**Kick-off: six-outlet power strip with surge protection**

People at home and in small offices run a computer and its accessories from one wall socket. They need a power strip that feeds six grounded plugs and protects them from voltage spikes. We plan 300,000 a year, at a factory cost of 6 dollars or less.

**Plugs.** NEMA 5-15, polarised, 125 V, 15 A in total. Blades are 12.7 mm apart, 1.40 to 1.65 mm thick and up to 18.3 mm long; the neutral may be 7.9 mm wide. The ground pin is 4.75 mm across, up to 20.6 mm long and 11.9 mm from the blades' line. Six plugs with heads 25 mm long must fit at once. A plug must pull out at 13 to 67 N, and still do so after 2,000 insertions.

**Size.** At most 280 x 55 x 32 mm without the cord, and 600 g with it. It must reach a socket 1.5 m away.

**Use.** Dry rooms, on a floor or desk, or hung on No. 6 screws. Someone will step on it: allow 1,100 N. The cord must stand 156 N, straight out or straight down, without lasting damage to the case.

**Safety.**
- One switch turns off all six outlets, and feet must not knock it. An overload must cut the power, and the user must be able to reset it.
- Surge protection covers all three pairs of conductors, rated 600 J or more in total. A worn-out suppressor must disconnect itself before it overheats.
- Bare metal of different poles stays 2.5 mm apart, measured round any wall.
- The strip will be submitted to UL 1363 and UL 1449.

**Means.** We have assembly and test lines, a toolroom, soldering, welding and riveting, presses and multi-slides, plating, printing, and moulding in thermoplastics and thermosets. Suppliers offer electronics, springs, switches, extrusions, die castings, fasteners, cord sets and packaging.

---

**What the brief asks of the structure**

1. Line and neutral carry 15 A from the cord to the last outlet. The case sees three main loads: a 1,100 N foot on the deck, 156 N on the cord outward or downward, and plugs pushed in and pulled out. The downward pull is the awkward one, because it pries the case open at its end.

**Fitting six plugs and a switch**

2. The outlets stand in one row, with their slots lengthwise, at 28.5 mm pitch. Heads of 25 mm leave 3.5 mm between them. Two rows of three would fit in 55 mm and be shorter, but would need six contact strips and links instead of three strips. Turning each outlet a quarter would put line and neutral in one line, so their strips would have to weave past each other.

3. Cord, switch and surge parts share a block at one end. The cord's exit (9.8 mm) and the breaker's bezel (32.5 mm) span 44.2 mm with the gap between them. With side walls and play that makes the body 50 mm wide; it is 252 mm long.

4. The ground pin sets the deck's height: 20.6 mm of pin, 0.8 mm of room, 0.76 mm of brass and a 1.8 mm floor make 24 mm. The surge parts reach 24.4 mm, so only the block rises to 29 mm. Raising the whole body would add plastic and lengthen every rib.

**Gripping blades without separate contacts**

5. Three brass bars each carry six clips in one piece. Eighteen separate clips would each need a joint. The strip is hard-rolled C260, 0.76 mm thick, with a yield of 440 MPa. Phosphor bronze is springier, but dearer and a poorer conductor; the cost aim decides for brass.

6. A blade clip has two leaves, 11 mm wide, that narrow to a 0.55 mm waist 12.9 mm up. I estimate 21 N per leaf on a 1.40 mm blade and 27 N on 1.65 mm. At the root that is 6 x 27 x 12.9 / (11 x 0.76²) = 329 MPa. Sharp spots at the root's corners may reach yield. A softer clip would be safer there but would hold a two-pin plug less well.

7. Ground leaves are longer and press with about 12 N each. At a friction of 0.3 a three-pin plug pulls out at 0.3 x (4 x 21 + 2 x 12) = 32 N, or 40 N with the thickest blades. The ground pin makes contact about 2 mm before the longest blade.

8. The line and neutral bars are the same part, turned round. Each has a solder ear at both ends and uses one. This saves a second set of tools. Over 4.5 mm² of section gives about 2 mΩ to the farthest clip, so 15² x 0.002 = 0.5 W at full load.

9. The ground bar lies on the floor and the other two lie 2.7 mm higher, with walls between them. A ground clip is only 1.9 mm from a power bar in a straight line, but a wall stands there, and the way round is over 4 mm. The ground bar's strip is 3.8 mm wide: with all play taken up, the edge of a 5 mm strip could come within 2.2 mm of a blade clip.

**Overloads and spikes**

10. One bought rocker breaker serves as master switch and resettable overload cut-out. A separate switch and breaker would need another opening and more joints. It sits 7 mm back under a hood.

11. Six 14 mm varistors of 120 J give 720 J, two for each pair of conductors. Discs of 20 mm, about 21.5 mm tall when coated, would bring the block to 32.6 mm before any play, over the limit. A 115 °C thermal fuse is taped between each two varistors and wired in series with them, so a hot varistor opens its own circuit. The board hangs on the bars after the breaker and carries no load current.

**A cord that gets yanked**

12. A PVC collar moulded on the jacket bears on the panel when the cord is pulled. A rib in its groove stops it when pushed, and its flat sides stop twist. Solder joints take none of this. The bond sees 156 / (π x 9.3 x 9) = 0.6 MPa.

13. For the downward pull the tray has a spine: a web 14.2 mm deep from the panel to the first screw tower, continued along most of the board. A web ending at the seam would be only 5.2 mm deep. The continuation and a rib of the top shell above it also wall the cord's cores off from the varistors.

**Feet and wall screws**

14. Both shells are flame-retardant ABS, cheaper than polycarbonate. Walls are 2.2 mm and the deck 2.5 mm, with ribs for stiffness: the cord alone takes about 260 g of the 600 g. The walls between the poles end 0.2 mm above the tray's floor, so a foot soon presses straight through them to the ground.

15. Four keyholes, 35 x 100 mm apart, have 8 mm entries and 4 mm slots. Walls round them keep a wall screw away from the bars.

**Making 300,000 a year**

- Shells: injection moulded, with 1.5° of draft on the outer sides and 0.5° on ribs. The breaker's and cord's openings run to the seam, so no side cores are needed there.
- Bars: progressive die, then a multi-slide closes the leaves. One sheet thickness throughout.
- Surge board: single-sided FR4, etched, drilled and wave soldered.
- Collar: moulded on the cord, parted along its axis.
- Bought: breaker, 1.83 m cord set with moulded plug, varistors, thermal fuses, glass-cloth tape, insulated wire for the leads, a twist tie for the cord, and six 2.9 x 9.5 thread-forming screws.

**Assembly, top shell face down**

1. Mould the collar on the stripped cord. Tape the fuses between their varistors and solder the board.
2. Solder cord, breaker, bars and board into one harness on the bench, with wires hooked through their holes. Inspect the joints.
3. Seat the collar, then snap in the breaker.
4. Lay in the ground bar, then both power bars.
5. Press the cores into their channel and lay the board on its ribs.
6. Close with the bottom shell and drive six screws.
7. Test polarity, ground, insulation and switching. Hank and tie the cord.

**Check against the brief**

- Size: met, 252 x 50 x 29 mm.
- Mass: about 490 g by estimate; to be weighed.
- Six 25 mm heads: met, 3.5 mm apart.
- Longest pins: met, with 0.4 mm left under the blades and 0.8 mm under the ground pin.
- Polarity: met; a 7.9 mm neutral blade can't enter the 7 mm line slot.
- Pull-out force: 32 to 40 N by estimate; to be tested.
- 2,000 insertions: to be tested; the leaf roots are the weak spot.
- 15 A: to be tested for temperature rise.
- Reach of 1.5 m: met, 1.83 m of cord.
- Switch: met; it cuts line to all six outlets. Overload trip and reset: to be tested.
- Knocks by feet: missed. The rocker stays over 1 mm inside the hood in both positions, but a bare toe might still press it. The hood must be deeper, with a lip hanging from its roof to just above the breaker, to keep toes out and stiffen the roof. Toe trials and a 1,100 N tread on the hood have to settle the depth; the length has 28 mm to spare.
- Surge rating: met, 720 J over all three pairs.
- Self-disconnection: to be tested. No lamp tells the user that a fuse has opened, which is a real drawback. This stays open: either the board gets a lamp fed from behind the fuses and the block a window for it, or the brief's authors agree to go without.
- 2.5 mm between poles: met between the bars. With all play taken up, the shortest way from the ground strip to a blade clip runs 0.4 mm under the wall and 2.3 mm on from the wall's edge, 2.7 mm in all. The ground strip's fault current is to be tested. The board's tracks aren't drawn yet and must be laid out to the same 2.5 mm; solder joints are to be inspected.
- Cord pulled out: to be tested. I estimate that the collar holds 184 N, a slim margin.
- Cord pulled down: missed. It should hold, but by estimate the seam opens 2.3 mm beside the cord and the tray yields locally. The shells need a catch there, close behind the panel, to take the pull into the top shell; its size and the tray's stress have to be worked out for the deeper hood, which gives the cord a longer lever, and the mould may need a lifter.
- Foot: to be tested; I expect the deck to sag 0.3 mm.
- No. 6 screws: met; the 3.5 mm shank fits the 4 mm slot, and the head of about 7 mm passes the 8 mm entry but not the slot.
- UL 1363 and UL 1449: to be tested.
- Cost: not costed; before release, quotes for the bought parts and our own moulding, stamping and assembly have to be summed against the 6 dollars. Brass, ABS, the shared power bar and the single-sided board serve it.

The model that follows doesn't yet have the deeper hood with its lip, or the catch beside the cord. Both hold up release: the strip should not go out until they are drawn in and tested.

design.py (build123d, millimetres) builds the pieces and their assembly, and ends with product, the parts list, where each made piece names the folder of its shop programs. Its other words: bodies: what moves as one, the first standing still; joins: how the copies of a body hold; joints: a tree, each at 0 in the pose drawn; holds_by: the pair that keeps a setting, or hand, or load; stops: copies that meet at the end of a range; cables: drawn only; order: each copy with the way it comes from, and how far; show: about six seconds of the product at work; slack: loose by nature, but captive; in_place: wound, tied or threaded where it sits; carries: the load of its use; yearly: how many are made in a year; spec: the ratings, loads, sizes and flows of such a product.

FILE: design.py
"""Six-outlet surge protector strip, 125 V 15 A."""
from math import asin, atan2, cos, degrees, hypot, radians, sin, sqrt, tan

from build123d import *


# Housing: y runs from the mouth of the hood to the far end
WIDTH, LENGTH = 50, 252
SEAM, DECK, TOP = 7, 24, 29
BLOCK, STEP = 62.5, 1  # length of the raised block, and of its slope down to the deck
BROW, BROW_DROP = 9, 1.2  # the block's top falls toward the mouth
HOOD, ROOF, ROOF_R = 7, 26, 2  # the recess: depth, height at its mouth, upper corners
WALL, DECK_WALL, FLOOR = 2.2, 2.5, 1.8
CORNER, EDGE, BILGE = 4, 1.3, 5.5  # radii: far corners, edges, the bottom's long edges
DRAFT, RIB_DRAFT, MOUTH_DRAFT = 1.5, 0.5, 3
PANEL, RIB = 2, 1.6  # ribs at their roots: thinner ones would not fill to their tips
LIP, TONGUE, TONGUE_H = 1, 0.95, 1  # stepped rim with 0.2 of play
PLAY, GAP, JOG = 0.3, 0.1, 0.05  # room over what is trapped; least gap; step between faces that nearly meet
INSIDE, MID_WALL = WIDTH / 2 - WALL, (WIDTH - WALL) / 2
PANEL_BACK, REBATE_H = HOOD + PANEL, TONGUE_H + 2 * GAP
UNDER_DECK, UNDER_TOP = DECK - DECK_WALL, TOP - WALL
KEYHOLE_X, KEYHOLE_YS = 17.5, (100, 200)  # for hanging it on No. 6 screws
KEYHOLE_D, KEYHOLE_W, KEYHOLE_L = 8, 4, 8  # entry, slot, travel

# Outlets, NEMA 5-15R: line on the left, the longer neutral slot on the right
OUTLETS, PITCH, FIRST_OUTLET = 6, 28.5, 86
BLADE_X, GROUND_Y = 12.7 / 2, 11.9
SLOT_W, LINE_SLOT, NEUTRAL_SLOT, GROUND_HOLE, LEAD_IN = 2.2, 7, 8.7, 5.3, 0.5
OUTLET_YS = [FIRST_OUTLET + i * PITCH for i in range(OUTLETS)]
ROW = (OUTLETS - 1) * PITCH
ROW_Y = FIRST_OUTLET + ROW / 2

# Bus bars. A clip is (half its base, gap at its waist, height of the waist, length of the flared tip, width)
SHEET, BEND_R, WAIST_R, FLARE = 0.76, 1, 2, 45  # 0.030 inch strip
BLADE_CLIP = (2.9, 0.55, 12.9, 3.1, 11)  # each leaf presses a blade of 1.4 with 21 N and one of 1.65 with 27 N
PIN_CLIP = (4.1, 3.4, 15.8, 2, 8.6)  # each leaf presses a pin of 4.75 with 12 N
POWER_SPINE, POWER_TAIL, FLANGE = 0.2, 1.1, 4  # power bar: inner edge, outer edge of its tails, upstand
GROUND_SPINE = 1.9  # half width: its edges stay under the pockets' walls, away from the blade clips
EAR_W, EAR_Y = 4.8, ROW / 2 + 10.1  # solder ears, from the middle of the row
EAR_KNEE, EAR_L = 5.8, 10.7  # a power bar's ear turns outward, into the free bay beside the channels
GROUND_EAR_Y, GROUND_EAR_L = ROW / 2 + 12, 12.4  # the ground bar's end is turned up, 4.2 before the first pocket
WIRE_HOLE, WIRE_HOLES = 2.2, (6.6, 2.4)  # from each ear's tip
BAR_END = EAR_Y + EAR_W / 2 + 0.6
GROUND_END = ROW / 2 + GROUND_Y + PIN_CLIP[4] / 2 + 0.6
POWER_Z = 4.5  # the power bars lie just under the longest blade
POCKET, POCKET_W = BLADE_CLIP[4] / 2 + PLAY, 6.8  # round a blade clip: it keeps the clip's mouth under its slot
WIDE_X, HEEL_X = 4.5, 7.5  # inner face of the walls beside a pin clip; end of the ribs on a power bar's base

SPINE_Z, CHEEK_T, FENCE = 16, 2.1, (-18, -16.5)
BAFFLE_Y, CORE_SLOT = 25.1, 3  # a baffle keeps the cores from the tower; slots grip them

# Thread-forming screws (x, y, top of the tower); each boss enters a socket in its tower
SCREWS = [(-12.7, 31, SPINE_Z), (16.5, 32.5, SPINE_Z), *[(x, y, 13) for y in (135, 228) for x in (-16.5, 16.5)]]
SCREW_D, SCREW_L, HEAD_D, HEAD_H = 2.9, 9.5, 5.5, 2.4
PILOT, CLEAR, WELL, BOSS, TOWER = 2.3, 3.4, 6.2, 5.8, 9.4
SOCKET, SEAT = 1, 3.5  # below the tower's top: the boss's end, the screw's head

# Rocker breaker
BREAKER_X, BREAKER_Z = 6, 10.4
BEZEL_L, BEZEL_W, BEZEL_RIM, BEZEL_T, BEVEL_L, BEVEL_W = 32.5, 15, 0.8, 1.8, 2.5, 1.6
WINDOW_L, WINDOW_W = 20.8, 10.4
ROCKER_R, ROCKER_W, ROCKER_H, TILT = 10, 9.8, 3.7, 8
RIDGE_X, RIDGE_L, RIDGE_W, DISH = 7.2, 8, 1.4, 0.4
ROCKER_HEEL, PIVOT = 1.5, 2
CUT_L, CUT_W, CASE_DEPTH, WING_L, BARB = 28, 12.4, 20, 12, 0.7
TAB_XS, TAB_W, TAB_T, TAB_L, TAB_HOLE = (-8, 1), 6.3, 0.8, 9, 6
BREAKER_PLACE = Location((BREAKER_X, HOOD - GAP, BREAKER_Z), (90, 0, 0))

# Cord, SJT 14/3, and its strain relief
CORD_D, CORD_X, CORD_Z, CORD_HOLE, CORD_EASE = 9.3, -17, 8, 9.8, 0.6
COLLAR_L, COLLAR_TOP, COLLAR_R, GROOVE_W = 9, 8.5, 4, 2
COLLAR_Y, NECK = PANEL_BACK + GAP + COLLAR_L / 2, CORD_D / 2 + 1
CHEEK_X = CORD_X + NECK + PLAY  # the spine beside the collar
CORE_D, LEAD_D, TIE_D = 3.2, 2.6, 1.4  # 14 AWG cores, 16 AWG leads to the board, twist tie

# Surge board, with three stacks: a thermal fuse taped tight between two varistors
BOARD_W, BOARD_L, BOARD_T, BOARD_X, BOARD_Y, BOARD_Z = 38, 33.5, 1.6, 3, 55, 4
HOLD_YS, KEY, LEDGE, NOTCH = (39.1, 66), 1.7, 3.7, 1.8  # ribs that hold it, and how far they reach in from its edges
DISC_W, DISC_T, DISC_Z, FUSE_L, FUSE_T, FUSE_H, TAPE = 15.5, 4.2, 3, 11, 3, 12, 0.3
LEG_D, LEG_HOLE, LEG_OUT, LEG_Y, FUSE_LEG_Y = 0.8, 1, 1.1, 3.75, 9.6  # a fuse's rear leg is cranked clear of the varistors' pads
STACK_XS, STACK_Y, SIDE = [2.5 + i * 12.4 for i in (-1, 0, 1)], 48.4, (DISC_T + FUSE_T) / 2
DISC_XS = [x + way * SIDE for x in STACK_XS for way in (-1, 1)]
PAD_HOLE, PADS = 1.75, {"L": (4.9, 63.1), "G": (-3.7, 62.7), "N": (8, 68.7)}  # for the leads

# Plug, NEMA 5-15P
BLADE_W, BLADE_T, BLADE_L, DETENT_Z, DETENT_D, PIN_D, PIN_L = 6.35, 1.5, 16.5, 11.7, 3.2, 4.75, 20.6
PLUG_W, PLUG_T, PLUG_HEAD, PLUG_SHOULDER, PLUG_NOSE = 22, 12, 7, 6, 5.6
GRIP_ZS, GRIP_W = (3, 5.5, 8), 1.2
PLUG_AXIS, PLUG_BACK, PLUG_TAIL = -5, 20, 34
PLUG_PLACE = Location((113, 4, 56), (-107, -4, 258))

HANK = [(-14, -5, 8), (-4, -16, 7), (15, -21, 6), (34, -19, 5), (54, -5, 5), (72, 24, 5), (83, 71, 5), (86, 113, 6),
        (83, 150, 6), (79, 174, 8), (88, 189, 14), (101, 189, 21), (113, 175, 27), (114, 148, 29), (105, 117, 28),
        (98, 93, 23), (92, 43, 21), (86, 14, 14), (85, -2, 7), (88, -18, 10), (96, -23, 23), (104, -8, 37),
        (105, 39, 31), (92, 82, 32), (83, 120, 30), (77, 163, 27), (85, 201, 19), (100, 214, 11), (115, 209, 6),
        (122, 187, 6), (106, 145, 5), (94, 89, 9), (80, 26, 13), (75, 2, 6), (77, -23, 8), (84, -33, 24),
        (91, -17, 44), (88, 23, 39), (79, 63, 37), (73, 109, 31), (70, 168, 18), (75, 197, 9), (93, 203, 5),
        (106, 191, 8), (111, 150, 16), (111, 110, 23), (107, 70, 34)]
TIE = [(92, 92, 1), (100, 88, 5), (103, 78, 21), (101, 77, 31), (93, 86, 38), (86, 86, 40), (78, 76, 42), (72, 72, 38),
       (73, 84, 25), (74, 100, 12), (73, 105, 6), (77, 108, 2), (81, 108, 1), (94, 108, 1), (103, 106, 4), (110, 104, 12),
       (116, 101, 24), (113, 97, 32), (100, 97, 37), (90, 96, 38), (81, 88, 40), (74, 78, 41), (71, 75, 35), (74, 86, 24)]

UP = (Align.CENTER, Align.CENTER, Align.MIN)
DOWN = (Align.CENTER, Align.CENTER, Align.MAX)


def ribs(root, tip, spans, draft=RIB_DRAFT):
    """Drafted ribs from height root to height tip, each over (x0, x1, y0, y1)."""
    with BuildPart() as walls:
        for x0, x1, y0, y1 in spans:
            with BuildSketch(Plane.XY.offset(root)):
                with Locations(((x0 + x1) / 2, (y0 + y1) / 2)):
                    Rectangle(abs(x1 - x0), abs(y1 - y0))
        extrude(amount=tip - root, taper=draft)
    return walls.part


def both_sides(spans):
    return [(side * x0, side * x1, y0, y1) for x0, x1, y0, y1 in spans for side in (-1, 1)]


def about(middle, width):
    return middle - width / 2, middle + width / 2


def plan(inset, start):
    """The housing's outline at the seam, less an inset, from y = start to the far end."""
    with BuildSketch() as outline:
        with Locations((0, start)):
            Rectangle(WIDTH - 2 * inset, LENGTH - inset - start, align=(Align.CENTER, Align.MIN))
        fillet(outline.vertices().group_by(Axis.Y)[-1], CORNER - inset)
    return outline.sketch


def top_form(inset, profile):
    """The plan, drafted upward and cut to a side profile of (y, z, corner radius)."""
    with BuildPart() as form:
        with BuildSketch(Plane.XY.offset(SEAM)):
            add(plan(inset, -HOOD))
        extrude(amount=TOP, taper=DRAFT)
        with BuildSketch(Plane.YZ) as side:
            Polygon(*[(y, z) for y, z, _ in profile], align=None)
            for y, z, radius in profile:
                if radius:
                    fillet(side.vertices().sort_by_distance((y, z, 0))[0], radius)
        extrude(amount=WIDTH, both=True, mode=Mode.INTERSECT)
    return form.part


def top_outside():
    lip = TOP - BROW_DROP
    with BuildPart() as outside:
        add(top_form(0, [(0, SEAM, 0), (LENGTH + 1, SEAM, 0), (LENGTH + 1, DECK, 0), (BLOCK + STEP, DECK, 1), (BLOCK, TOP, 2),
                         (BROW, TOP, 40), ((lip - SEAM) * tan(radians(MOUTH_DRAFT)), lip, 1.6)]))
        fillet(outside.edges().sort_by_distance((0, LENGTH, DECK))[0], EDGE)  # runs on all round the top
    return outside.part


def top_hollows():
    """The room, the recess under the hood, and the rebate for the tongue."""
    step, slope = BLOCK - WALL, (TOP - SEAM) * tan(radians(RIB_DRAFT))
    with BuildPart() as room:
        add(top_form(WALL, [(PANEL_BACK, SEAM, 0), (LENGTH, SEAM, 0), (LENGTH, UNDER_DECK, 0), (step + STEP, UNDER_DECK, 2),
                            (step, UNDER_TOP, 1), (PANEL_BACK + slope, UNDER_TOP, 0)]))
        fillet(room.edges().sort_by_distance((0, LENGTH, DECK))[0], 0.6)
        with BuildSketch(Plane.XY.offset(SEAM)):
            add(plan(LIP, PANEL_BACK + 1))
        extrude(amount=REBATE_H)
    with BuildPart() as recess:
        add(top_form(WALL, [(0, SEAM, 0), (HOOD, SEAM, 0), (HOOD - slope, UNDER_TOP, 0), (0, ROOF - GAP, 0)]))
        fillet([recess.edges().sort_by_distance((side * INSIDE, HOOD / 2, TOP))[0] for side in (-1, 1)], ROOF_R)
    return [room.part, recess.part]


def outlet_holes():
    with BuildPart() as outlet:
        with BuildSketch(Plane.XY.offset(UNDER_DECK)) as face:
            with Locations((-BLADE_X, 0)):
                Rectangle(SLOT_W, LINE_SLOT)
            with Locations((BLADE_X, 0)):
                Rectangle(SLOT_W, NEUTRAL_SLOT)
            with Locations((0, GROUND_Y)):
                Circle(GROUND_HOLE / 2)
                Rectangle(GROUND_HOLE, GROUND_HOLE / 2, align=(Align.CENTER, Align.MIN))
        extrude(amount=DECK_WALL)
        with BuildSketch(Plane.XY.offset(DECK)):
            add(face.sketch_local)
            offset(amount=LEAD_IN, kind=Kind.INTERSECTION)
        extrude(amount=-LEAD_IN, taper=45)
    return [Pos(0, y) * outlet.part for y in OUTLET_YS]


def panel_openings(side):
    """The breaker's cut-out and the cord's exit, open toward the seam; side 1 lies above it, -1 below."""
    with BuildPart() as openings:
        add(ribs(SEAM, BREAKER_Z + side * (CUT_W + PLAY) / 2, [(*about(BREAKER_X, CUT_L + 2 * GAP), HOOD - 1, PANEL_BACK + 1)]))
        with BuildSketch(Plane.XZ.offset(1 - HOOD)) as hole:
            with Locations((CORD_X, CORD_Z)):
                Circle(CORD_HOLE / 2)
                if side > 0:
                    Rectangle(CORD_HOLE, CORD_HOLE / 2, align=(Align.CENTER, Align.MAX))
        extrude(amount=-PANEL - 2)
        with BuildSketch(Plane.XZ.offset(2 * GAP - HOOD)):  # no sharp edge where the cord bends
            add(hole.sketch_local)
            offset(amount=CORD_EASE, kind=Kind.INTERSECTION)
        extrude(amount=-CORD_EASE, taper=45)
    return openings.part


def contact_channels():
    """A pocket for each clip, walls between the poles, and cross ribs that stiffen the deck and hold the bars down on base and flange."""
    near, far = ROW_Y - BAR_END, ROW_Y + GROUND_END + PLAY
    inner, outer = about(BLADE_X, POCKET_W)
    pockets = [about(y, 2 * (POCKET + RIB)) for y in OUTLET_YS]
    crossings = [(y + way * POCKET, y + way * (POCKET + RIB)) for y in OUTLET_YS for way in (-1, 1)]
    between = zip([near] + [y + POCKET for y in OUTLET_YS], [y - POCKET for y in OUTLET_YS] + [far + RIB])
    barrier = both_sides([(inner, WIDE_X + RIB, *ys) for ys in crossings] + [(WIDE_X, WIDE_X + RIB, *ys) for ys in between])
    flange_top = POWER_Z + leaf_point(BLADE_CLIP, FLANGE)[1] + SHEET / 2 * sin(leaf(BLADE_CLIP)[0])
    with BuildPart() as channels:
        add(ribs(UNDER_DECK, FLOOR + 2 * GAP, barrier + [(-WIDE_X - RIB, WIDE_X + RIB, far, far + RIB)]))  # under a tread they land on the floor
        add(ribs(UNDER_DECK, FLOOR + SHEET + 2 * GAP, both_sides([(inner - RIB, inner, *ys) for ys in pockets])
                 + [(-WIDE_X, WIDE_X, *ys) for ys in crossings]))
        add(ribs(UNDER_DECK, POWER_Z + SHEET + 2 * GAP, both_sides([(WIDE_X, HEEL_X, *ys) for ys in crossings])))
        add(ribs(UNDER_DECK, flange_top + 2 * GAP, both_sides([(WIDE_X, outer + RIB, *ys) for ys in crossings])))
        add(ribs(UNDER_DECK, POWER_Z, both_sides([(outer, outer + RIB, *ys) for ys in pockets])))
    return channels.part


def top_fittings():
    """What holds the strain relief and the board, a room for the varistors, and a channel for the cord's cores."""
    roof, deck, rim, board_top = UNDER_TOP + GAP, UNDER_DECK + GAP, SEAM + REBATE_H, BOARD_Z + BOARD_T + PLAY
    baffle, front, rear = [about(y, RIB) for y in (BAFFLE_Y, *HOLD_YS)]
    left, right = about(BOARD_X, BOARD_W)
    clear, grip = INSIDE - 0.4, (-MID_WALL, FENCE[0] - CORE_SLOT)  # clear of the bottom shell's wall
    with BuildPart() as fittings:
        add(ribs(roof, CORD_Z + NECK + PLAY, [(-MID_WALL, CHEEK_X - PLAY, *about(COLLAR_Y, RIB))]))  # yoke in the collar's groove
        add(ribs(roof, SPINE_Z + GAP, [(-MID_WALL, CHEEK_X + RIB, *about(COLLAR_Y, RIB)), (CHEEK_X, CHEEK_X + RIB, HOOD + 1, COLLAR_Y + RIB / 2),
                                       (*FENCE, baffle[0], BLOCK), (FENCE[0], 0, *front)]))
        add(ribs(deck, SPINE_Z + GAP, [(*FENCE, BLOCK - PLAY, rear[1])]))
        add(ribs(roof, rim, [(0, MID_WALL, *front), (*grip, *baffle), (*grip, *about(STACK_Y, RIB))]))
        add(ribs(deck, rim, [(right - LEDGE, MID_WALL, *rear), (*grip, *rear)]))
        add(ribs(roof, board_top, [(FENCE[0], CHEEK_X - PLAY, *baffle), (FENCE[1] + PLAY, clear, *front)]))
        add(ribs(deck, board_top, [(FENCE[0], left + LEDGE, *rear), (right - LEDGE, clear, *rear)]))
        add(ribs(deck, BOARD_Z + 2 * GAP, [(FENCE[0], left + KEY, *rear), (right - KEY, clear, *rear)]))  # keys in the board's notches
    return fittings.part


def screw_bosses():
    with BuildPart() as bosses:
        for x, y, top in SCREWS:
            root = UNDER_TOP if y < BLOCK else UNDER_DECK
            wall = MID_WALL if x > 0 else FENCE[0] if y < BLOCK else -MID_WALL  # what it is tied to
            with BuildSketch(Plane.XY.offset(root)):
                with Locations((x, y)):
                    Circle(BOSS / 2)
            extrude(amount=top - SOCKET - root, taper=RIB_DRAFT)
            add(ribs(root + GAP, top + 1, [(x, wall, *about(y, RIB))]))
            with BuildSketch(Plane.XY.offset(top - SOCKET)):
                with Locations((x, y)):
                    Circle(PILOT / 2)
            extrude(amount=root + GAP - top + SOCKET, taper=RIB_DRAFT, mode=Mode.SUBTRACT)
    return bosses.part


def make_top_shell():
    with BuildPart() as shell:
        add(top_outside())
        add([*top_hollows(), panel_openings(1), *outlet_holes()], mode=Mode.SUBTRACT)
        add([contact_channels(), top_fittings(), screw_bosses()])
    return shell.part


def bottom_form(inset, bottom, start):
    """The tray from the seam down to height bottom, less an inset, with its long and far edges rounded."""
    with BuildPart() as form:
        add(ribs(SEAM, bottom, [(*about(0, WIDTH - 2 * inset), start, LENGTH - inset)], DRAFT))
        fillet(form.edges().filter_by(Axis.Y).group_by(Axis.Z)[0], BILGE - inset)
        fillet(form.edges().sort_by_distance((0, LENGTH, 0))[0], CORNER - inset)
    return form.part


def bottom_outside():
    with BuildPart() as outside:
        add(bottom_form(0, 0, 0))
        fillet(outside.edges().sort_by_distance((0, 0, 0))[0], EDGE)
    return outside.part


def floor_holes():
    """Screw wells and keyholes."""
    with BuildPart() as holes:
        for x, y, top in SCREWS:
            with BuildSketch():
                with Locations((x, y)):
                    Circle(WELL / 2)
            extrude(amount=top - SEAT, taper=RIB_DRAFT)
            with Locations((x, y)):
                Cylinder(CLEAR / 2, top - SOCKET, align=UP)
        with BuildSketch():
            with Locations(*[(side * KEYHOLE_X, y) for side in (-1, 1) for y in KEYHOLE_YS]):
                Circle(KEYHOLE_D / 2)
                with Locations((0, KEYHOLE_L / 2)):
                    SlotCenterToCenter(KEYHOLE_L, KEYHOLE_W, rotation=90)
        extrude(amount=SEAM / 2)
    return holes.part


def tongue():
    with BuildPart() as rim:
        with BuildSketch(Plane.XY.offset(SEAM)):
            add(plan(WALL - JOG - TONGUE, PANEL_BACK + 2))
        extrude(amount=TONGUE_H)
        chamfer(rim.edges().group_by(Axis.Z)[-1], PLAY)  # leads it in
        with BuildSketch(Plane.XY.offset(SEAM)):
            add(plan(WALL - JOG, 0))
        extrude(amount=TONGUE_H, mode=Mode.SUBTRACT)
    return rim.part


def keyhole_walls():
    """They rise to the deck round each keyhole, so that nothing put through it reaches a bar."""
    x, half = KEYHOLE_X - KEYHOLE_D / 2 - 2 * GAP, (KEYHOLE_D + KEYHOLE_L) / 2 + PLAY
    middles = [y + KEYHOLE_L / 2 for y in KEYHOLE_YS]
    ends = [(y + way * half, y + way * (half + RIB)) for y in middles for way in (-1, 1)]
    with BuildPart() as walls:
        add(ribs(FLOOR, UNDER_DECK - PLAY, both_sides([(x - RIB, x, *about(y, 2 * (half + RIB))) for y in middles]
                                                      + [(x - RIB, INSIDE - 2 * PLAY, *ys) for ys in ends])))
        add(ribs(FLOOR, SEAM + TONGUE_H, both_sides([(x, INSIDE + 0.4, *ys) for ys in ends])))
    return walls.part


def make_bottom_shell():
    near, far = about(ROW_Y, 2 * BAR_END)
    left, right = about(BOARD_X, BOARD_W)
    cheek, (screw_x, screw_y, _) = (CHEEK_X, CHEEK_X + CHEEK_T), SCREWS[0]
    with BuildPart() as hollow:
        add(bottom_form(WALL, FLOOR, -1))
        # Leaves the panel, thinner than the top shell's: it must pass between the breaker's bezel and its barbs
        add(ribs(FLOOR, SEAM, [(-WIDTH, WIDTH, HOOD + GAP, PANEL_BACK - GAP)]), mode=Mode.SUBTRACT)
    with BuildPart() as shell:
        add(bottom_outside())
        add([hollow.part, panel_openings(-1)], mode=Mode.SUBTRACT)
        add(tongue())
        # Rails under the power bars, a bolster under each clip, and ledges for the board
        bolsters = [(*about(BLADE_X, 2 * POWER_TAIL + 1), *about(y, RIB)) for y in OUTLET_YS]
        add(ribs(FLOOR, POWER_Z, both_sides([(BLADE_X, BLADE_X + RIB, near, far), *bolsters])))
        add(ribs(FLOOR, BOARD_Z, [(*xs, *about(y, RIB)) for xs in ((FENCE[0], left + LEDGE), (right - LEDGE, INSIDE - GAP)) for y in HOLD_YS]))
        # The spine, and the web that ties the side wall to it
        add(ribs(FLOOR, SEAM - GAP, [(*cheek, HOOD + 1, screw_y)]))
        add(ribs(FLOOR, SPINE_Z, [(*cheek, PANEL_BACK + PLAY, screw_y), (*FENCE, screw_y - RIB, HOLD_YS[1] - RIB)]))
        add(ribs(FLOOR, SEAM + TONGUE_H, [(-INSIDE - 0.4, screw_x, *about(screw_y, RIB))]))
        for x, y, top in SCREWS:  # towers
            with BuildSketch(Plane.XY.offset(FLOOR)):
                with Locations((x, y)):
                    Circle(TOWER / 2)
            extrude(amount=top - FLOOR, taper=RIB_DRAFT)
            with Locations((x, y, top)):
                Cone(BOSS / 2 + GAP, BOSS / 2 + 2 * PLAY, SOCKET, align=DOWN, mode=Mode.SUBTRACT)
        add(keyhole_walls())
        add(floor_holes(), mode=Mode.SUBTRACT)
    return shell.part


def leaf(clip):
    """A leaf's lean in radians, and its length from the foot to the corner that the waist rounds."""
    half, waist, height = clip[:3]
    radius, across = WAIST_R + SHEET / 2, half - waist / 2 - SHEET - WAIST_R
    reach = hypot(across, height)
    return atan2(across, height) + asin(radius / reach), sqrt(reach**2 - radius**2) + radius * tan(radians(FLARE / 2))

def leaf_point(clip, along, turn=0, beyond=0):
    """(x, z) on the mid-line of a clip's right leaf, so far up from its foot, and so far beyond an outward turn there."""
    lean = leaf(clip)[0]
    out = radians(turn) - lean
    return clip[0] - along * sin(lean) + beyond * sin(out), SHEET / 2 + along * cos(lean) + beyond * cos(out)


def bent_strip(points, radii, y, width):
    """Sheet along a mid-line in XZ, with these inside radii, centred on y."""
    with BuildPart() as strip:
        with BuildSketch(Plane.XZ.offset(-y)):
            with BuildLine():
                FilletPolyline(*points, radius=[radius + SHEET / 2 for radius in radii])
            trace(line_width=SHEET)
        extrude(amount=width / 2, both=True)
    return strip.part

def clips(clip, shift):
    """A pair of leaves for each outlet: they lean together, and flare at the mouth."""
    length = leaf(clip)[1]
    right = [leaf_point(clip, 0), leaf_point(clip, length), leaf_point(clip, length, FLARE, clip[3])]
    pair = bent_strip([(-x, z) for x, z in reversed(right)] + right, [WAIST_R, BEND_R, BEND_R, WAIST_R], 0, clip[4])
    return [Pos(0, y - ROW_Y + shift) * pair for y in OUTLET_YS]


def power_holes(y):
    spots = [leaf_point(BLADE_CLIP, EAR_KNEE, 90, EAR_L - back) for back in WIRE_HOLES]
    return [Location((x, y, z), (0, -degrees(leaf(BLADE_CLIP)[0]), 0)) for x, z in spots]


def ground_holes():
    return [Location((0, -GROUND_EAR_Y, SHEET / 2 + GROUND_EAR_L - back), (90, 0, 0)) for back in WIRE_HOLES]


def make_power_bar():
    foot = [(0, SHEET / 2), leaf_point(BLADE_CLIP, 0)]
    ear = [*foot, leaf_point(BLADE_CLIP, EAR_KNEE), leaf_point(BLADE_CLIP, EAR_KNEE, 90, EAR_L)]
    with BuildPart() as bar:
        with Locations((-POWER_SPINE, 0)):
            Box(POWER_SPINE + POWER_TAIL, 2 * BAR_END, SHEET, align=(Align.MIN, Align.CENTER, Align.MIN))
        add(bent_strip([*foot, leaf_point(BLADE_CLIP, FLANGE)], [BEND_R], 0, 2 * EAR_Y))
        add(clips(BLADE_CLIP, 0))
        for y in (-EAR_Y, EAR_Y):
            add(bent_strip(ear, [BEND_R, BEND_R], y, EAR_W))
            with Locations(*power_holes(y)):
                Cylinder(WIRE_HOLE / 2, 2 * SHEET, mode=Mode.SUBTRACT)
    return bar.part


def make_ground_bar():
    """A flat strip of 2.9 mm2."""
    spine = [(GROUND_END, SHEET / 2), (-GROUND_EAR_Y, SHEET / 2), (-GROUND_EAR_Y, SHEET / 2 + GROUND_EAR_L)]
    with BuildPart() as bar:
        add(bent_strip(spine, [WAIST_R], 0, 2 * GROUND_SPINE), rotation=(0, 0, 90))
        add(clips(PIN_CLIP, GROUND_Y))
        with Locations(*ground_holes()):
            Cylinder(WIRE_HOLE / 2, 2 * SHEET, mode=Mode.SUBTRACT)
    return bar.part


def collar():
    """A block about the cord's axis with two flanges on top: they take pull and push, its flat sides twist."""
    flanges = [(-NECK, NECK, way * GROOVE_W / 2, way * COLLAR_L / 2) for way in (-1, 1)]
    neck = [(-NECK, NECK, -GROOVE_W, GROOVE_W)]
    with BuildPart() as outside:
        add(ribs(0, FLOOR + JOG - CORD_Z, [(-NECK, NECK, *about(0, COLLAR_L))], DRAFT))
        fillet(outside.edges().filter_by(Axis.Y).group_by(Axis.Z)[0], COLLAR_R)
        add(ribs(0, COLLAR_TOP, flanges, DRAFT))
        add(ribs(0, NECK, neck, DRAFT))
    return outside.part


def make_strain_relief():
    """Moulded on the cord's jacket."""
    with BuildPart() as relief:
        add(collar())
        Cylinder(CORD_D / 2, COLLAR_L, rotation=(90, 0, 0), mode=Mode.SUBTRACT)
    return relief.part


def make_surge_board():
    legs = [(x, y) for x in DISC_XS for y in (-LEG_Y, LEG_Y)] + [(x, y) for x in STACK_XS for y in (-LEG_Y, FUSE_LEG_Y)]
    with BuildPart() as board:
        with BuildSketch():
            Rectangle(BOARD_W, BOARD_L)
            with Locations((0, HOLD_YS[1] - BOARD_Y)), GridLocations(BOARD_W, 0, 2, 1):
                SlotCenterToCenter(2 * KEY, NOTCH, mode=Mode.SUBTRACT)
            with Locations(*[(x - BOARD_X, y - BOARD_Y) for x, y in PADS.values()]):
                Circle(PAD_HOLE / 2, mode=Mode.SUBTRACT)
            with Locations(*[(x - BOARD_X, STACK_Y + y - BOARD_Y) for x, y in legs]):
                Circle(LEG_HOLE / 2, mode=Mode.SUBTRACT)
        extrude(amount=BOARD_T)
    return board.part


def make_varistor():
    with BuildPart() as varistor:
        with BuildSketch(Plane.YZ):
            with Locations((0, DISC_Z + DISC_W / 2)):
                RectangleRounded(DISC_W, DISC_W, 2)
        extrude(amount=DISC_T / 2, both=True)
        with Locations((0, -LEG_Y, DISC_Z), (0, LEG_Y, DISC_Z)):
            Cylinder(LEG_D / 2, DISC_Z + BOARD_T + LEG_OUT, align=DOWN)
    return varistor.part


def make_thermal_fuse():
    middle = DISC_Z + DISC_W / 2
    with BuildPart() as fuse:
        with Locations((0, 0, middle)):
            Box(FUSE_T, FUSE_L, FUSE_H)
        with Locations((0, -LEG_Y, middle)):
            Cylinder(LEG_D / 2, middle + BOARD_T + LEG_OUT, align=DOWN)
        with BuildLine(Plane.YZ):
            FilletPolyline((LEG_Y, middle), (LEG_Y, DISC_Z / 2), (FUSE_LEG_Y, DISC_Z / 2), (FUSE_LEG_Y, -BOARD_T - LEG_OUT), radius=LEG_D)
        with BuildSketch(Plane.XY.offset(middle)):
            with Locations((0, LEG_Y)):
                Circle(LEG_D / 2)
        sweep()
    return fuse.part


def make_stack_tape():
    """Wound tight round a stack and over its top: it presses both varistors on the fuse, and holds in one that bursts."""
    with BuildPart() as tape:
        with Locations((0, 0, DISC_Z)):
            Box(2 * (DISC_T + TAPE) + FUSE_T, DISC_W + 2 * TAPE, DISC_W + TAPE, align=UP)
            fillet(tape.edges().filter_by(Axis.Z), TAPE)
            Box(2 * DISC_T + FUSE_T, DISC_W, DISC_W, align=UP, mode=Mode.SUBTRACT)
    return tape.part


def make_breaker_case():
    """The bezel seats on z = 0. The floor of its well stops the rocker both ways."""
    well = ROCKER_HEEL * cos(radians(TILT)) + sqrt(ROCKER_R**2 - ROCKER_HEEL**2) * sin(radians(TILT))
    end, catch = CUT_L / 2 - GAP, -PANEL - 3 * GAP
    with BuildPart() as case:
        for z in (0, BEZEL_RIM):
            with BuildSketch(Plane.XY.offset(z)):
                RectangleRounded(BEZEL_L, BEZEL_W, 1)
        with BuildSketch(Plane.XY.offset(BEZEL_T)):
            RectangleRounded(BEZEL_L - 2 * BEVEL_L, BEZEL_W - 2 * BEVEL_W, 0.4)
        loft(ruled=True)
        Box(2 * end, CUT_W - GAP, CASE_DEPTH, align=DOWN)
        with BuildSketch(Plane.XZ):  # snap wings
            Polygon((end, catch), (end, -WING_L), (end + BARB, catch - 1), (end + BARB, catch), align=None)
            mirror(about=Plane.YZ)
        extrude(amount=CUT_W / 3, both=True)
        with Locations((0, 0, -well)):
            Box(WINDOW_L, WINDOW_W, well + BEZEL_T, align=UP, mode=Mode.SUBTRACT)
        Cylinder(PIVOT / 2 + JOG, CUT_W - 1 + GAP, rotation=(90, 0, 0), mode=Mode.SUBTRACT)
        with Locations(*[(x, 0, -CASE_DEPTH) for x in TAB_XS]):
            Box(TAB_T, TAB_W, TAB_L, align=DOWN)
            with Locations((0, 0, -TAB_HOLE)):
                Cylinder(WIRE_HOLE / 2, TAB_T, rotation=(0, 90, 0), mode=Mode.SUBTRACT)
    return case.part


def make_breaker_rocker():
    with BuildPart() as rocker:
        with BuildSketch(Plane.XZ):
            Circle(ROCKER_R)
            with Locations((0, -ROCKER_HEEL)):
                Rectangle(WINDOW_L, ROCKER_HEEL + ROCKER_H, align=(Align.CENTER, Align.MIN), mode=Mode.INTERSECT)
            with Locations((0, ROCKER_H - DISH)):  # the face is dished for the finger
                Circle(ROCKER_R**2 / (2 * DISH), align=(Align.CENTER, Align.MIN), mode=Mode.SUBTRACT)
        extrude(amount=ROCKER_W / 2, both=True)
        fillet(rocker.faces().sort_by(Axis.Z)[-1].edges(), 0.8)
        with BuildSketch(Plane.XY.offset(ROCKER_H - DISH)):  # ridge on the reset end
            with Locations((RIDGE_X, 0)):
                SlotOverall(RIDGE_L, RIDGE_W, rotation=90)
        extrude(amount=DISH + 0.4, taper=20)
        Cylinder(PIVOT / 2, CUT_W - 1, rotation=(90, 0, 0))
    return rocker.part


def plug_outline(hollow):
    """The plug's face, its flanks hollowed so deep for the fingers."""
    nose = (PLUG_NOSE * cos(radians(15)), -GROUND_Y - PLUG_NOSE * sin(radians(15)))
    with BuildSketch() as face:
        with BuildLine():
            Polyline((0, PLUG_HEAD), (PLUG_W / 2, PLUG_HEAD), (PLUG_W / 2, -PLUG_SHOULDER))
            SagittaArc((PLUG_W / 2, -PLUG_SHOULDER), nose, -hollow)
            RadiusArc(nose, (0, -GROUND_Y - PLUG_NOSE), PLUG_NOSE)
            mirror(about=Plane.YZ)
        make_face()
        fillet([corner for corner in face.vertices().group_by(Axis.Y)[-1] if abs(corner.X) > 1], 2)
    return face.sketch


def make_plug_body():
    """The face lies on z = 0, and the cord leaves toward +z."""
    with BuildPart() as body:
        extrude(plug_outline(0.7), PLUG_T, dir=(0, 0, 1))
        for z in GRIP_ZS:
            extrude(Pos(0, 0, z) * plug_outline(0.2), GRIP_W, dir=(0, 0, 1))
        with Locations((0, PLUG_AXIS, PLUG_T)):  # back and bend relief
            Cone(8, 5.5, PLUG_BACK - PLUG_T, align=UP)
            Cone(6, 5, PLUG_TAIL - PLUG_T, align=UP)
    return body.part


def make_plug_blade():
    with BuildPart() as blade:
        with BuildSketch(Plane.YZ) as side:
            Rectangle(BLADE_W, BLADE_L, align=(Align.CENTER, Align.MAX))
            fillet(side.vertices().group_by(Axis.Y)[0], 1.5)
            with Locations((0, -DETENT_Z)):
                Circle(DETENT_D / 2, mode=Mode.SUBTRACT)
        extrude(amount=BLADE_T / 2, both=True)
        chamfer(blade.edges().filter_by(Axis.Y).group_by(Axis.Z)[0], 0.4)
    return blade.part


def make_plug_pin():
    with BuildPart() as pin:
        Cylinder(PIN_D / 2, PIN_L, align=DOWN)
        fillet(pin.edges().sort_by(Axis.Z)[0], 2)
        with BuildSketch(Plane.XY.offset(-PIN_L)):  # three seams close the tip
            with PolarLocations(PIN_D / 4, 3):
                Rectangle(PIN_D / 2 + 0.2, 0.3)
        extrude(amount=2.5, mode=Mode.SUBTRACT)
        with PolarLocations(PIN_D / 2, 1, start_angle=240):  # one runs on to the root, where the rolled strip meets
            Box(0.6, 0.2, PIN_L, align=DOWN, mode=Mode.SUBTRACT)
    return pin.part


def make_screw():
    with BuildPart() as screw:
        Cylinder(HEAD_D / 2, HEAD_H, align=UP)
        fillet(screw.edges().sort_by(Axis.Z)[-1], 1)
        with Locations((0, 0, HEAD_H)), PolarLocations(0, 2, angular_range=180):
            Box(3, 0.7, HEAD_H, mode=Mode.SUBTRACT)
        Cylinder(SCREW_D / 2, SCREW_L, align=DOWN)
        chamfer(screw.edges().sort_by(Axis.Z)[0], 1.1)
    return screw.part


def cable(d, finish, points, start=None, end=None, ends_on="frame"):
    """A smooth cable through points, with its directions at the ends if they are given."""
    spots = [Vector(p) for p in points]
    ways = [b - a for a, b in zip(spots[:1] + spots, spots[1:] + spots[-1:])]
    ways[0], ways[-1] = Vector(start or ways[0]), Vector(end or ways[-1])
    bodies = ["frame"] * (len(spots) - 1) + [ends_on]
    return {"d": d, "finish": finish, "through": [[b, list(p), list(w.normalized())] for b, p, w in zip(bodies, spots, ways)]}


LINE_PLACE = Location((-BLADE_X, ROW_Y, POWER_Z), (0, 0, 180))
NEUTRAL_PLACE = Location((BLADE_X, ROW_Y, POWER_Z))
GROUND_PLACE = Location((0, ROW_Y, FLOOR))

if __name__ == "__main__":
    power_bar, blade, screw = make_power_bar(), make_plug_blade(), make_screw()
    varistor, fuse, tape = make_varistor(), make_thermal_fuse(), make_stack_tape()
    assembly = Compound(children=[
        Location() * make_top_shell(),  # Top shell-1
        Location() * make_bottom_shell(),  # Bottom shell-1
        LINE_PLACE * power_bar,  # Power bar-1
        NEUTRAL_PLACE * power_bar,  # Power bar-2
        GROUND_PLACE * make_ground_bar(),  # Ground bar-1
        Location((BOARD_X, BOARD_Y, BOARD_Z)) * make_surge_board(),  # Surge board-1
        *[Location((x, STACK_Y, BOARD_Z + BOARD_T)) * varistor for x in DISC_XS],  # Varistor
        *[Location((x, STACK_Y, BOARD_Z + BOARD_T)) * fuse for x in STACK_XS],  # Thermal fuse
        *[Location((x, STACK_Y, BOARD_Z + BOARD_T)) * tape for x in STACK_XS],  # Stack tape
        Location((CORD_X, COLLAR_Y, CORD_Z)) * make_strain_relief(),  # Strain relief-1
        BREAKER_PLACE * make_breaker_case(),  # Breaker case-1
        BREAKER_PLACE * Rot(0, -TILT, 0) * make_breaker_rocker(),  # Breaker rocker-1
        *[Location((x, y, top - SEAT), (180, 0, 0)) * screw for x, y, top in SCREWS],  # Screw
        PLUG_PLACE * make_plug_body(),  # Plug body-1
        *[PLUG_PLACE * Pos(x, 0) * blade for x in (-BLADE_X, BLADE_X)],  # Plug blade
        PLUG_PLACE * Pos(0, -GROUND_Y) * make_plug_pin(),  # Plug ground pin-1
    ])

BREAKER = "rocker switch with thermal circuit breaker, 1-pole, 15 A 125 V, cut-out 28 x 12.4"
CORD_SET = "cord set: mains plug 5-15P with finger grips, moulded on 1.83 m of SJT 14/3, 125 V 15 A"
PLUG = ["Plug body-1", "Plug blade-1", "Plug blade-2", "Plug ground pin-1"]
SWITCH = ["Breaker rocker-1", "Breaker case-1"]
STACKS = [(f"Varistor-{2 * n - 1}", f"Thermal fuse-{n}", f"Varistor-{2 * n}", f"Stack tape-{n}") for n in (1, 2, 3)]
CORD_END = Vector(CORD_X, COLLAR_Y + COLLAR_L / 2, CORD_Z)
PLUG_END = (PLUG_PLACE * Pos(0, PLUG_AXIS, PLUG_TAIL)).position

# Ends of the wires: the cord's cores, the breaker's tabs, the holes in each bar's ear (inner, outer), the board's pads
BLACK, WHITE, GREEN = [CORD_END + (x, 0, z) for x, z in ((1.7, 1), (-1.7, 1), (0, -2))]
TAB_IN, TAB_OUT = [(BREAKER_PLACE * Pos(x, 0, -CASE_DEPTH - TAB_HOLE)).position for x in TAB_XS]
LINE_EAR = [(LINE_PLACE * hole).position for hole in power_holes(EAR_Y)]
NEUTRAL_EAR = [(NEUTRAL_PLACE * hole).position for hole in power_holes(-EAR_Y)]
GROUND_EAR = [(GROUND_PLACE * hole).position for hole in ground_holes()]
LINE_PAD, GROUND_PAD, NEUTRAL_PAD = [(x, y, BOARD_Z + BOARD_T) for x, y in PADS.values()]
LANE = FENCE[0] - CORE_SLOT / 2  # the cores lie one over another in their channel
X, Y, Z = Vector(1, 0, 0), Vector(0, 1, 0), Vector(0, 0, 1)

product = {
    "name": "Six-outlet surge protector strip",
    "yearly": 300000,
    "pieces": {
        "Top shell": {"folder": "top_shell", "material": "ABS V0", "finish": "#f1f1ee plastic"},
        "Bottom shell": {"folder": "bottom_shell", "material": "ABS V0", "finish": "#f1f1ee plastic"},
        # The bars are of hard-rolled strip (H04, yield 440 MPa), which the material's name doesn't say
        "Power bar": {"folder": "power_bar", "material": "brass C260", "finish": "brass"},
        "Ground bar": {"folder": "ground_bar", "material": "brass C260", "finish": "brass"},
        "Surge board": {"folder": "surge_board", "material": "FR4", "finish": "green plastic"},
        "Varistor": {"bought": "varistor 14S201K, 200 V 120 J 8 kA", "finish": "blue plastic", "grams": 3},
        "Thermal fuse": {"bought": "thermal fuse, radial, 115 C 15 A 250 V", "finish": "black plastic", "grams": 1},
        "Stack tape": {"bought": "self-adhesive glass-cloth electrical tape, class H, two turns", "material": "fabric", "finish": "white fabric", "grams": 0.4},
        "Strain relief": {"folder": "strain_relief", "material": "PVC", "finish": "#dddbd8 plastic"},
        "Breaker case": {"bought": BREAKER, "material": "pa66", "finish": "#cfcbab plastic", "grams": 9},
        "Breaker rocker": {"bought": BREAKER, "material": "pa66", "finish": "#c9c6ba plastic", "grams": 1},
        "Screw": {"bought": "TAPPING 2.9x9.5"},
        # Plug and cord are bought as one; the grams are the plug's alone, without some 260 g of cord
        "Plug body": {"bought": CORD_SET, "material": "pvc", "finish": "#dddbd3 plastic", "grams": 11},
        "Plug blade": {"bought": CORD_SET, "material": "brass", "finish": "nickel", "grams": 1.2},
        "Plug ground pin": {"bought": CORD_SET, "material": "brass", "finish": "nickel", "grams": 3},
    },
    "bodies": {"frame": ["Top shell-1"], "rocker": ["Breaker rocker-1"], "plug": PLUG},
    "joins": [["Breaker case-1", "Top shell-1", "snap"],
              *[[part, "Surge board-1", "solder"] for stack in STACKS for part in stack[:3]],
              *[[stack[3], disc, "glue"] for stack in STACKS for disc in stack[:3:2]]],
    "joints": [
        # 0 is off; the breaker's own over-centre spring keeps either setting
        {"name": "switch", "type": "hinge", "on": "frame", "moves": "rocker", "at": list(BREAKER_PLACE.position), "axis": [0, 0, 1],
         "range": [0, 2 * TILT], "holds_by": SWITCH},
        # The plug is moulded on its cord, which bends all along
        {"name": "cord", "type": "ball", "on": "frame", "moves": "plug", "at": list(PLUG_END), "axis": [0, 1, 0], "slack": True},
    ],
    "stops": [{"joint": "switch", "at": at, "between": SWITCH} for at in (0, 2 * TILT)],
    "cables": [
        cable(CORD_D, "#dddbd8 plastic", [CORD_END, (CORD_X, HOOD, CORD_Z), *HANK, PLUG_END], -Y, -Plane(PLUG_PLACE).z_dir, "plug"),
        cable(TIE_D, "white plastic", TIE),
        # Line goes through the breaker; neutral and ground go straight to their bars
        cable(CORE_D, "black plastic", [BLACK, (-14.5, 22, 13), (-12, 22, 19), (-7, 25, 20), (-5, 30.5, 17), (-5, 33, 12.5), TAB_IN], Y, X),
        cable(CORE_D, "black plastic", [TAB_OUT, (3.5, 33, 13), (3, 30, 20), (-3, 24, 24), (-14, 20, 24.5), (-19, 22, 24.5), (LANE, BAFFLE_Y, 24.5),
                                        (LANE, STACK_Y, 24.5), (LANE, 59, 19.5), (LANE, HOLD_YS[1], 19.5), (-19, 70, 19), (-13, 75, 16.5),
                                        LINE_EAR[0]], -X, -Z),
        cable(CORE_D, "white plastic", [WHITE, (LANE, BAFFLE_Y, 13.5), (LANE, 37, 20.5), (LANE, STACK_Y, 20.5), (LANE, 59, 15.5),
                                        (LANE, HOLD_YS[1], 16), (-19, 69, 15.5), (-14, 70.5, 15), (-6, 70, 17), (5, 70, 18.5), (11.5, 74.5, 17.5),
                                        NEUTRAL_EAR[0]], Y, -Z),
        cable(CORE_D, "green plastic", [GREEN, (LANE, BAFFLE_Y, 8.5), (LANE, 37, 16.5), (LANE, STACK_Y, 16.5), (LANE, 59, 11.5),
                                        (LANE, HOLD_YS[1], 12), (-19, 69, 11.5), (-14, 70, 10), (-8, 68, 9), (-2, 68.5, 8.5), GROUND_EAR[0]], Y, Y),
        # The surge board hangs on the three bars, by leads with a loop of slack
        cable(LEAD_D, "black plastic", [LINE_PAD, (3, 63, 15), (-3, 65, 19.5), (-8, 71, 20), (-9.5, 75.5, 20), (-14, 78, 20), (-15, 85, 19),
                                        (-19, 84, 18), (-17, 78, 17), LINE_EAR[1]], Z, -Z),
        cable(LEAD_D, "green plastic", [GROUND_PAD, (-5, 61.5, 11), (-8, 62, 15), (-5, 65, 15), (-1, 68, 13), GROUND_EAR[1]], Z, Y),
        cable(LEAD_D, "white plastic", [NEUTRAL_PAD, (10, 69, 11), (16, 70.5, 15), (20, 76, 18), (19.5, 84, 18), (15, 84, 19), (15.5, 78, 18),
                                        NEUTRAL_EAR[1]], Z, -Z),
    ],
    # Cord, breaker, leads, bars and board are soldered into one harness on the bench, and laid into the upturned top shell in turn.
    "order": [
        *[{"group": f"stack {n}", "steps": [{"put": [fuse_copy]}, {"put": [left], "from": [-1, 0, 0], "travel": 10},
                                            {"put": [right], "from": [1, 0, 0], "travel": 10}, {"put": [tape_copy], "in_place": "wound"}]}
          for n, (left, fuse_copy, right, tape_copy) in enumerate(STACKS, 1)],
        {"group": "board", "steps": [{"put": ["Surge board-1"]}, *[{"put": [f"@stack {n}"], "from": [0, 0, 1], "travel": 25} for n in (1, 2, 3)]]},
        {"put": ["Top shell-1"]},
        {"put": ["Strain relief-1"], "from": [0, 0, -1], "travel": 30},
        {"put": PLUG, "from": [0, 0, 1], "travel": 30},
        {"put": SWITCH, "path": [[0, -WING_L, 0], [0, 0, -30]]},  # laid in its open cut-out with both wires on, and pushed home
        {"put": ["Ground bar-1"], "from": [0, 0, -1], "travel": 30},
        {"put": ["Power bar-1", "Power bar-2"], "from": [0, 0, -1], "travel": 30},
        {"put": ["@board"], "from": [0, 0, -1], "travel": 30},
        {"put": ["Bottom shell-1"], "from": [0, 0, -1], "travel": 30},
        {"put": [f"Screw-{i + 1}" for i in range(len(SCREWS))], "from": [0, 0, -1], "travel": 25},
    ],
    "carries": [{"on": ["Top shell-1"], "newtons": 67}],  # a plug pushed home

    "spec": {"volts": 125, "watts": 1875, "ip": 20,
             # A moment's tread; the cord pulled out, pulled down and pushed; a thumb on the breaker; the tightest blade going in, and coming out
             "loads": [{"on": "Top shell-1", "newtons": 1100, "way": [0, 0, -1]},
                       {"on": "Strain relief-1", "newtons": 156, "way": [0, -1, 0]},
                       {"on": "Strain relief-1", "newtons": 156, "way": [0, 0, -1]},
                       {"on": "Strain relief-1", "newtons": 50, "way": [0, 1, 0]},
                       {"on": "Breaker case-1", "newtons": 100, "way": [0, 1, 0]},
                       {"on": "Power bar-2", "newtons": 35, "way": [0, 0, -1], "at": [BLADE_X, OUTLET_YS[2], POWER_Z + SHEET]},
                       {"on": "Power bar-1", "newtons": 35, "way": [0, 0, 1], "at": [-BLADE_X, OUTLET_YS[2], POWER_Z + SHEET]}]},

    "show": [{"move": {"switch": at}, "seconds": seconds} for at, seconds in ((2 * TILT, 1), (2 * TILT, 1.5), (0, 1), (2 * TILT, 1.5), (0, 1))],
}
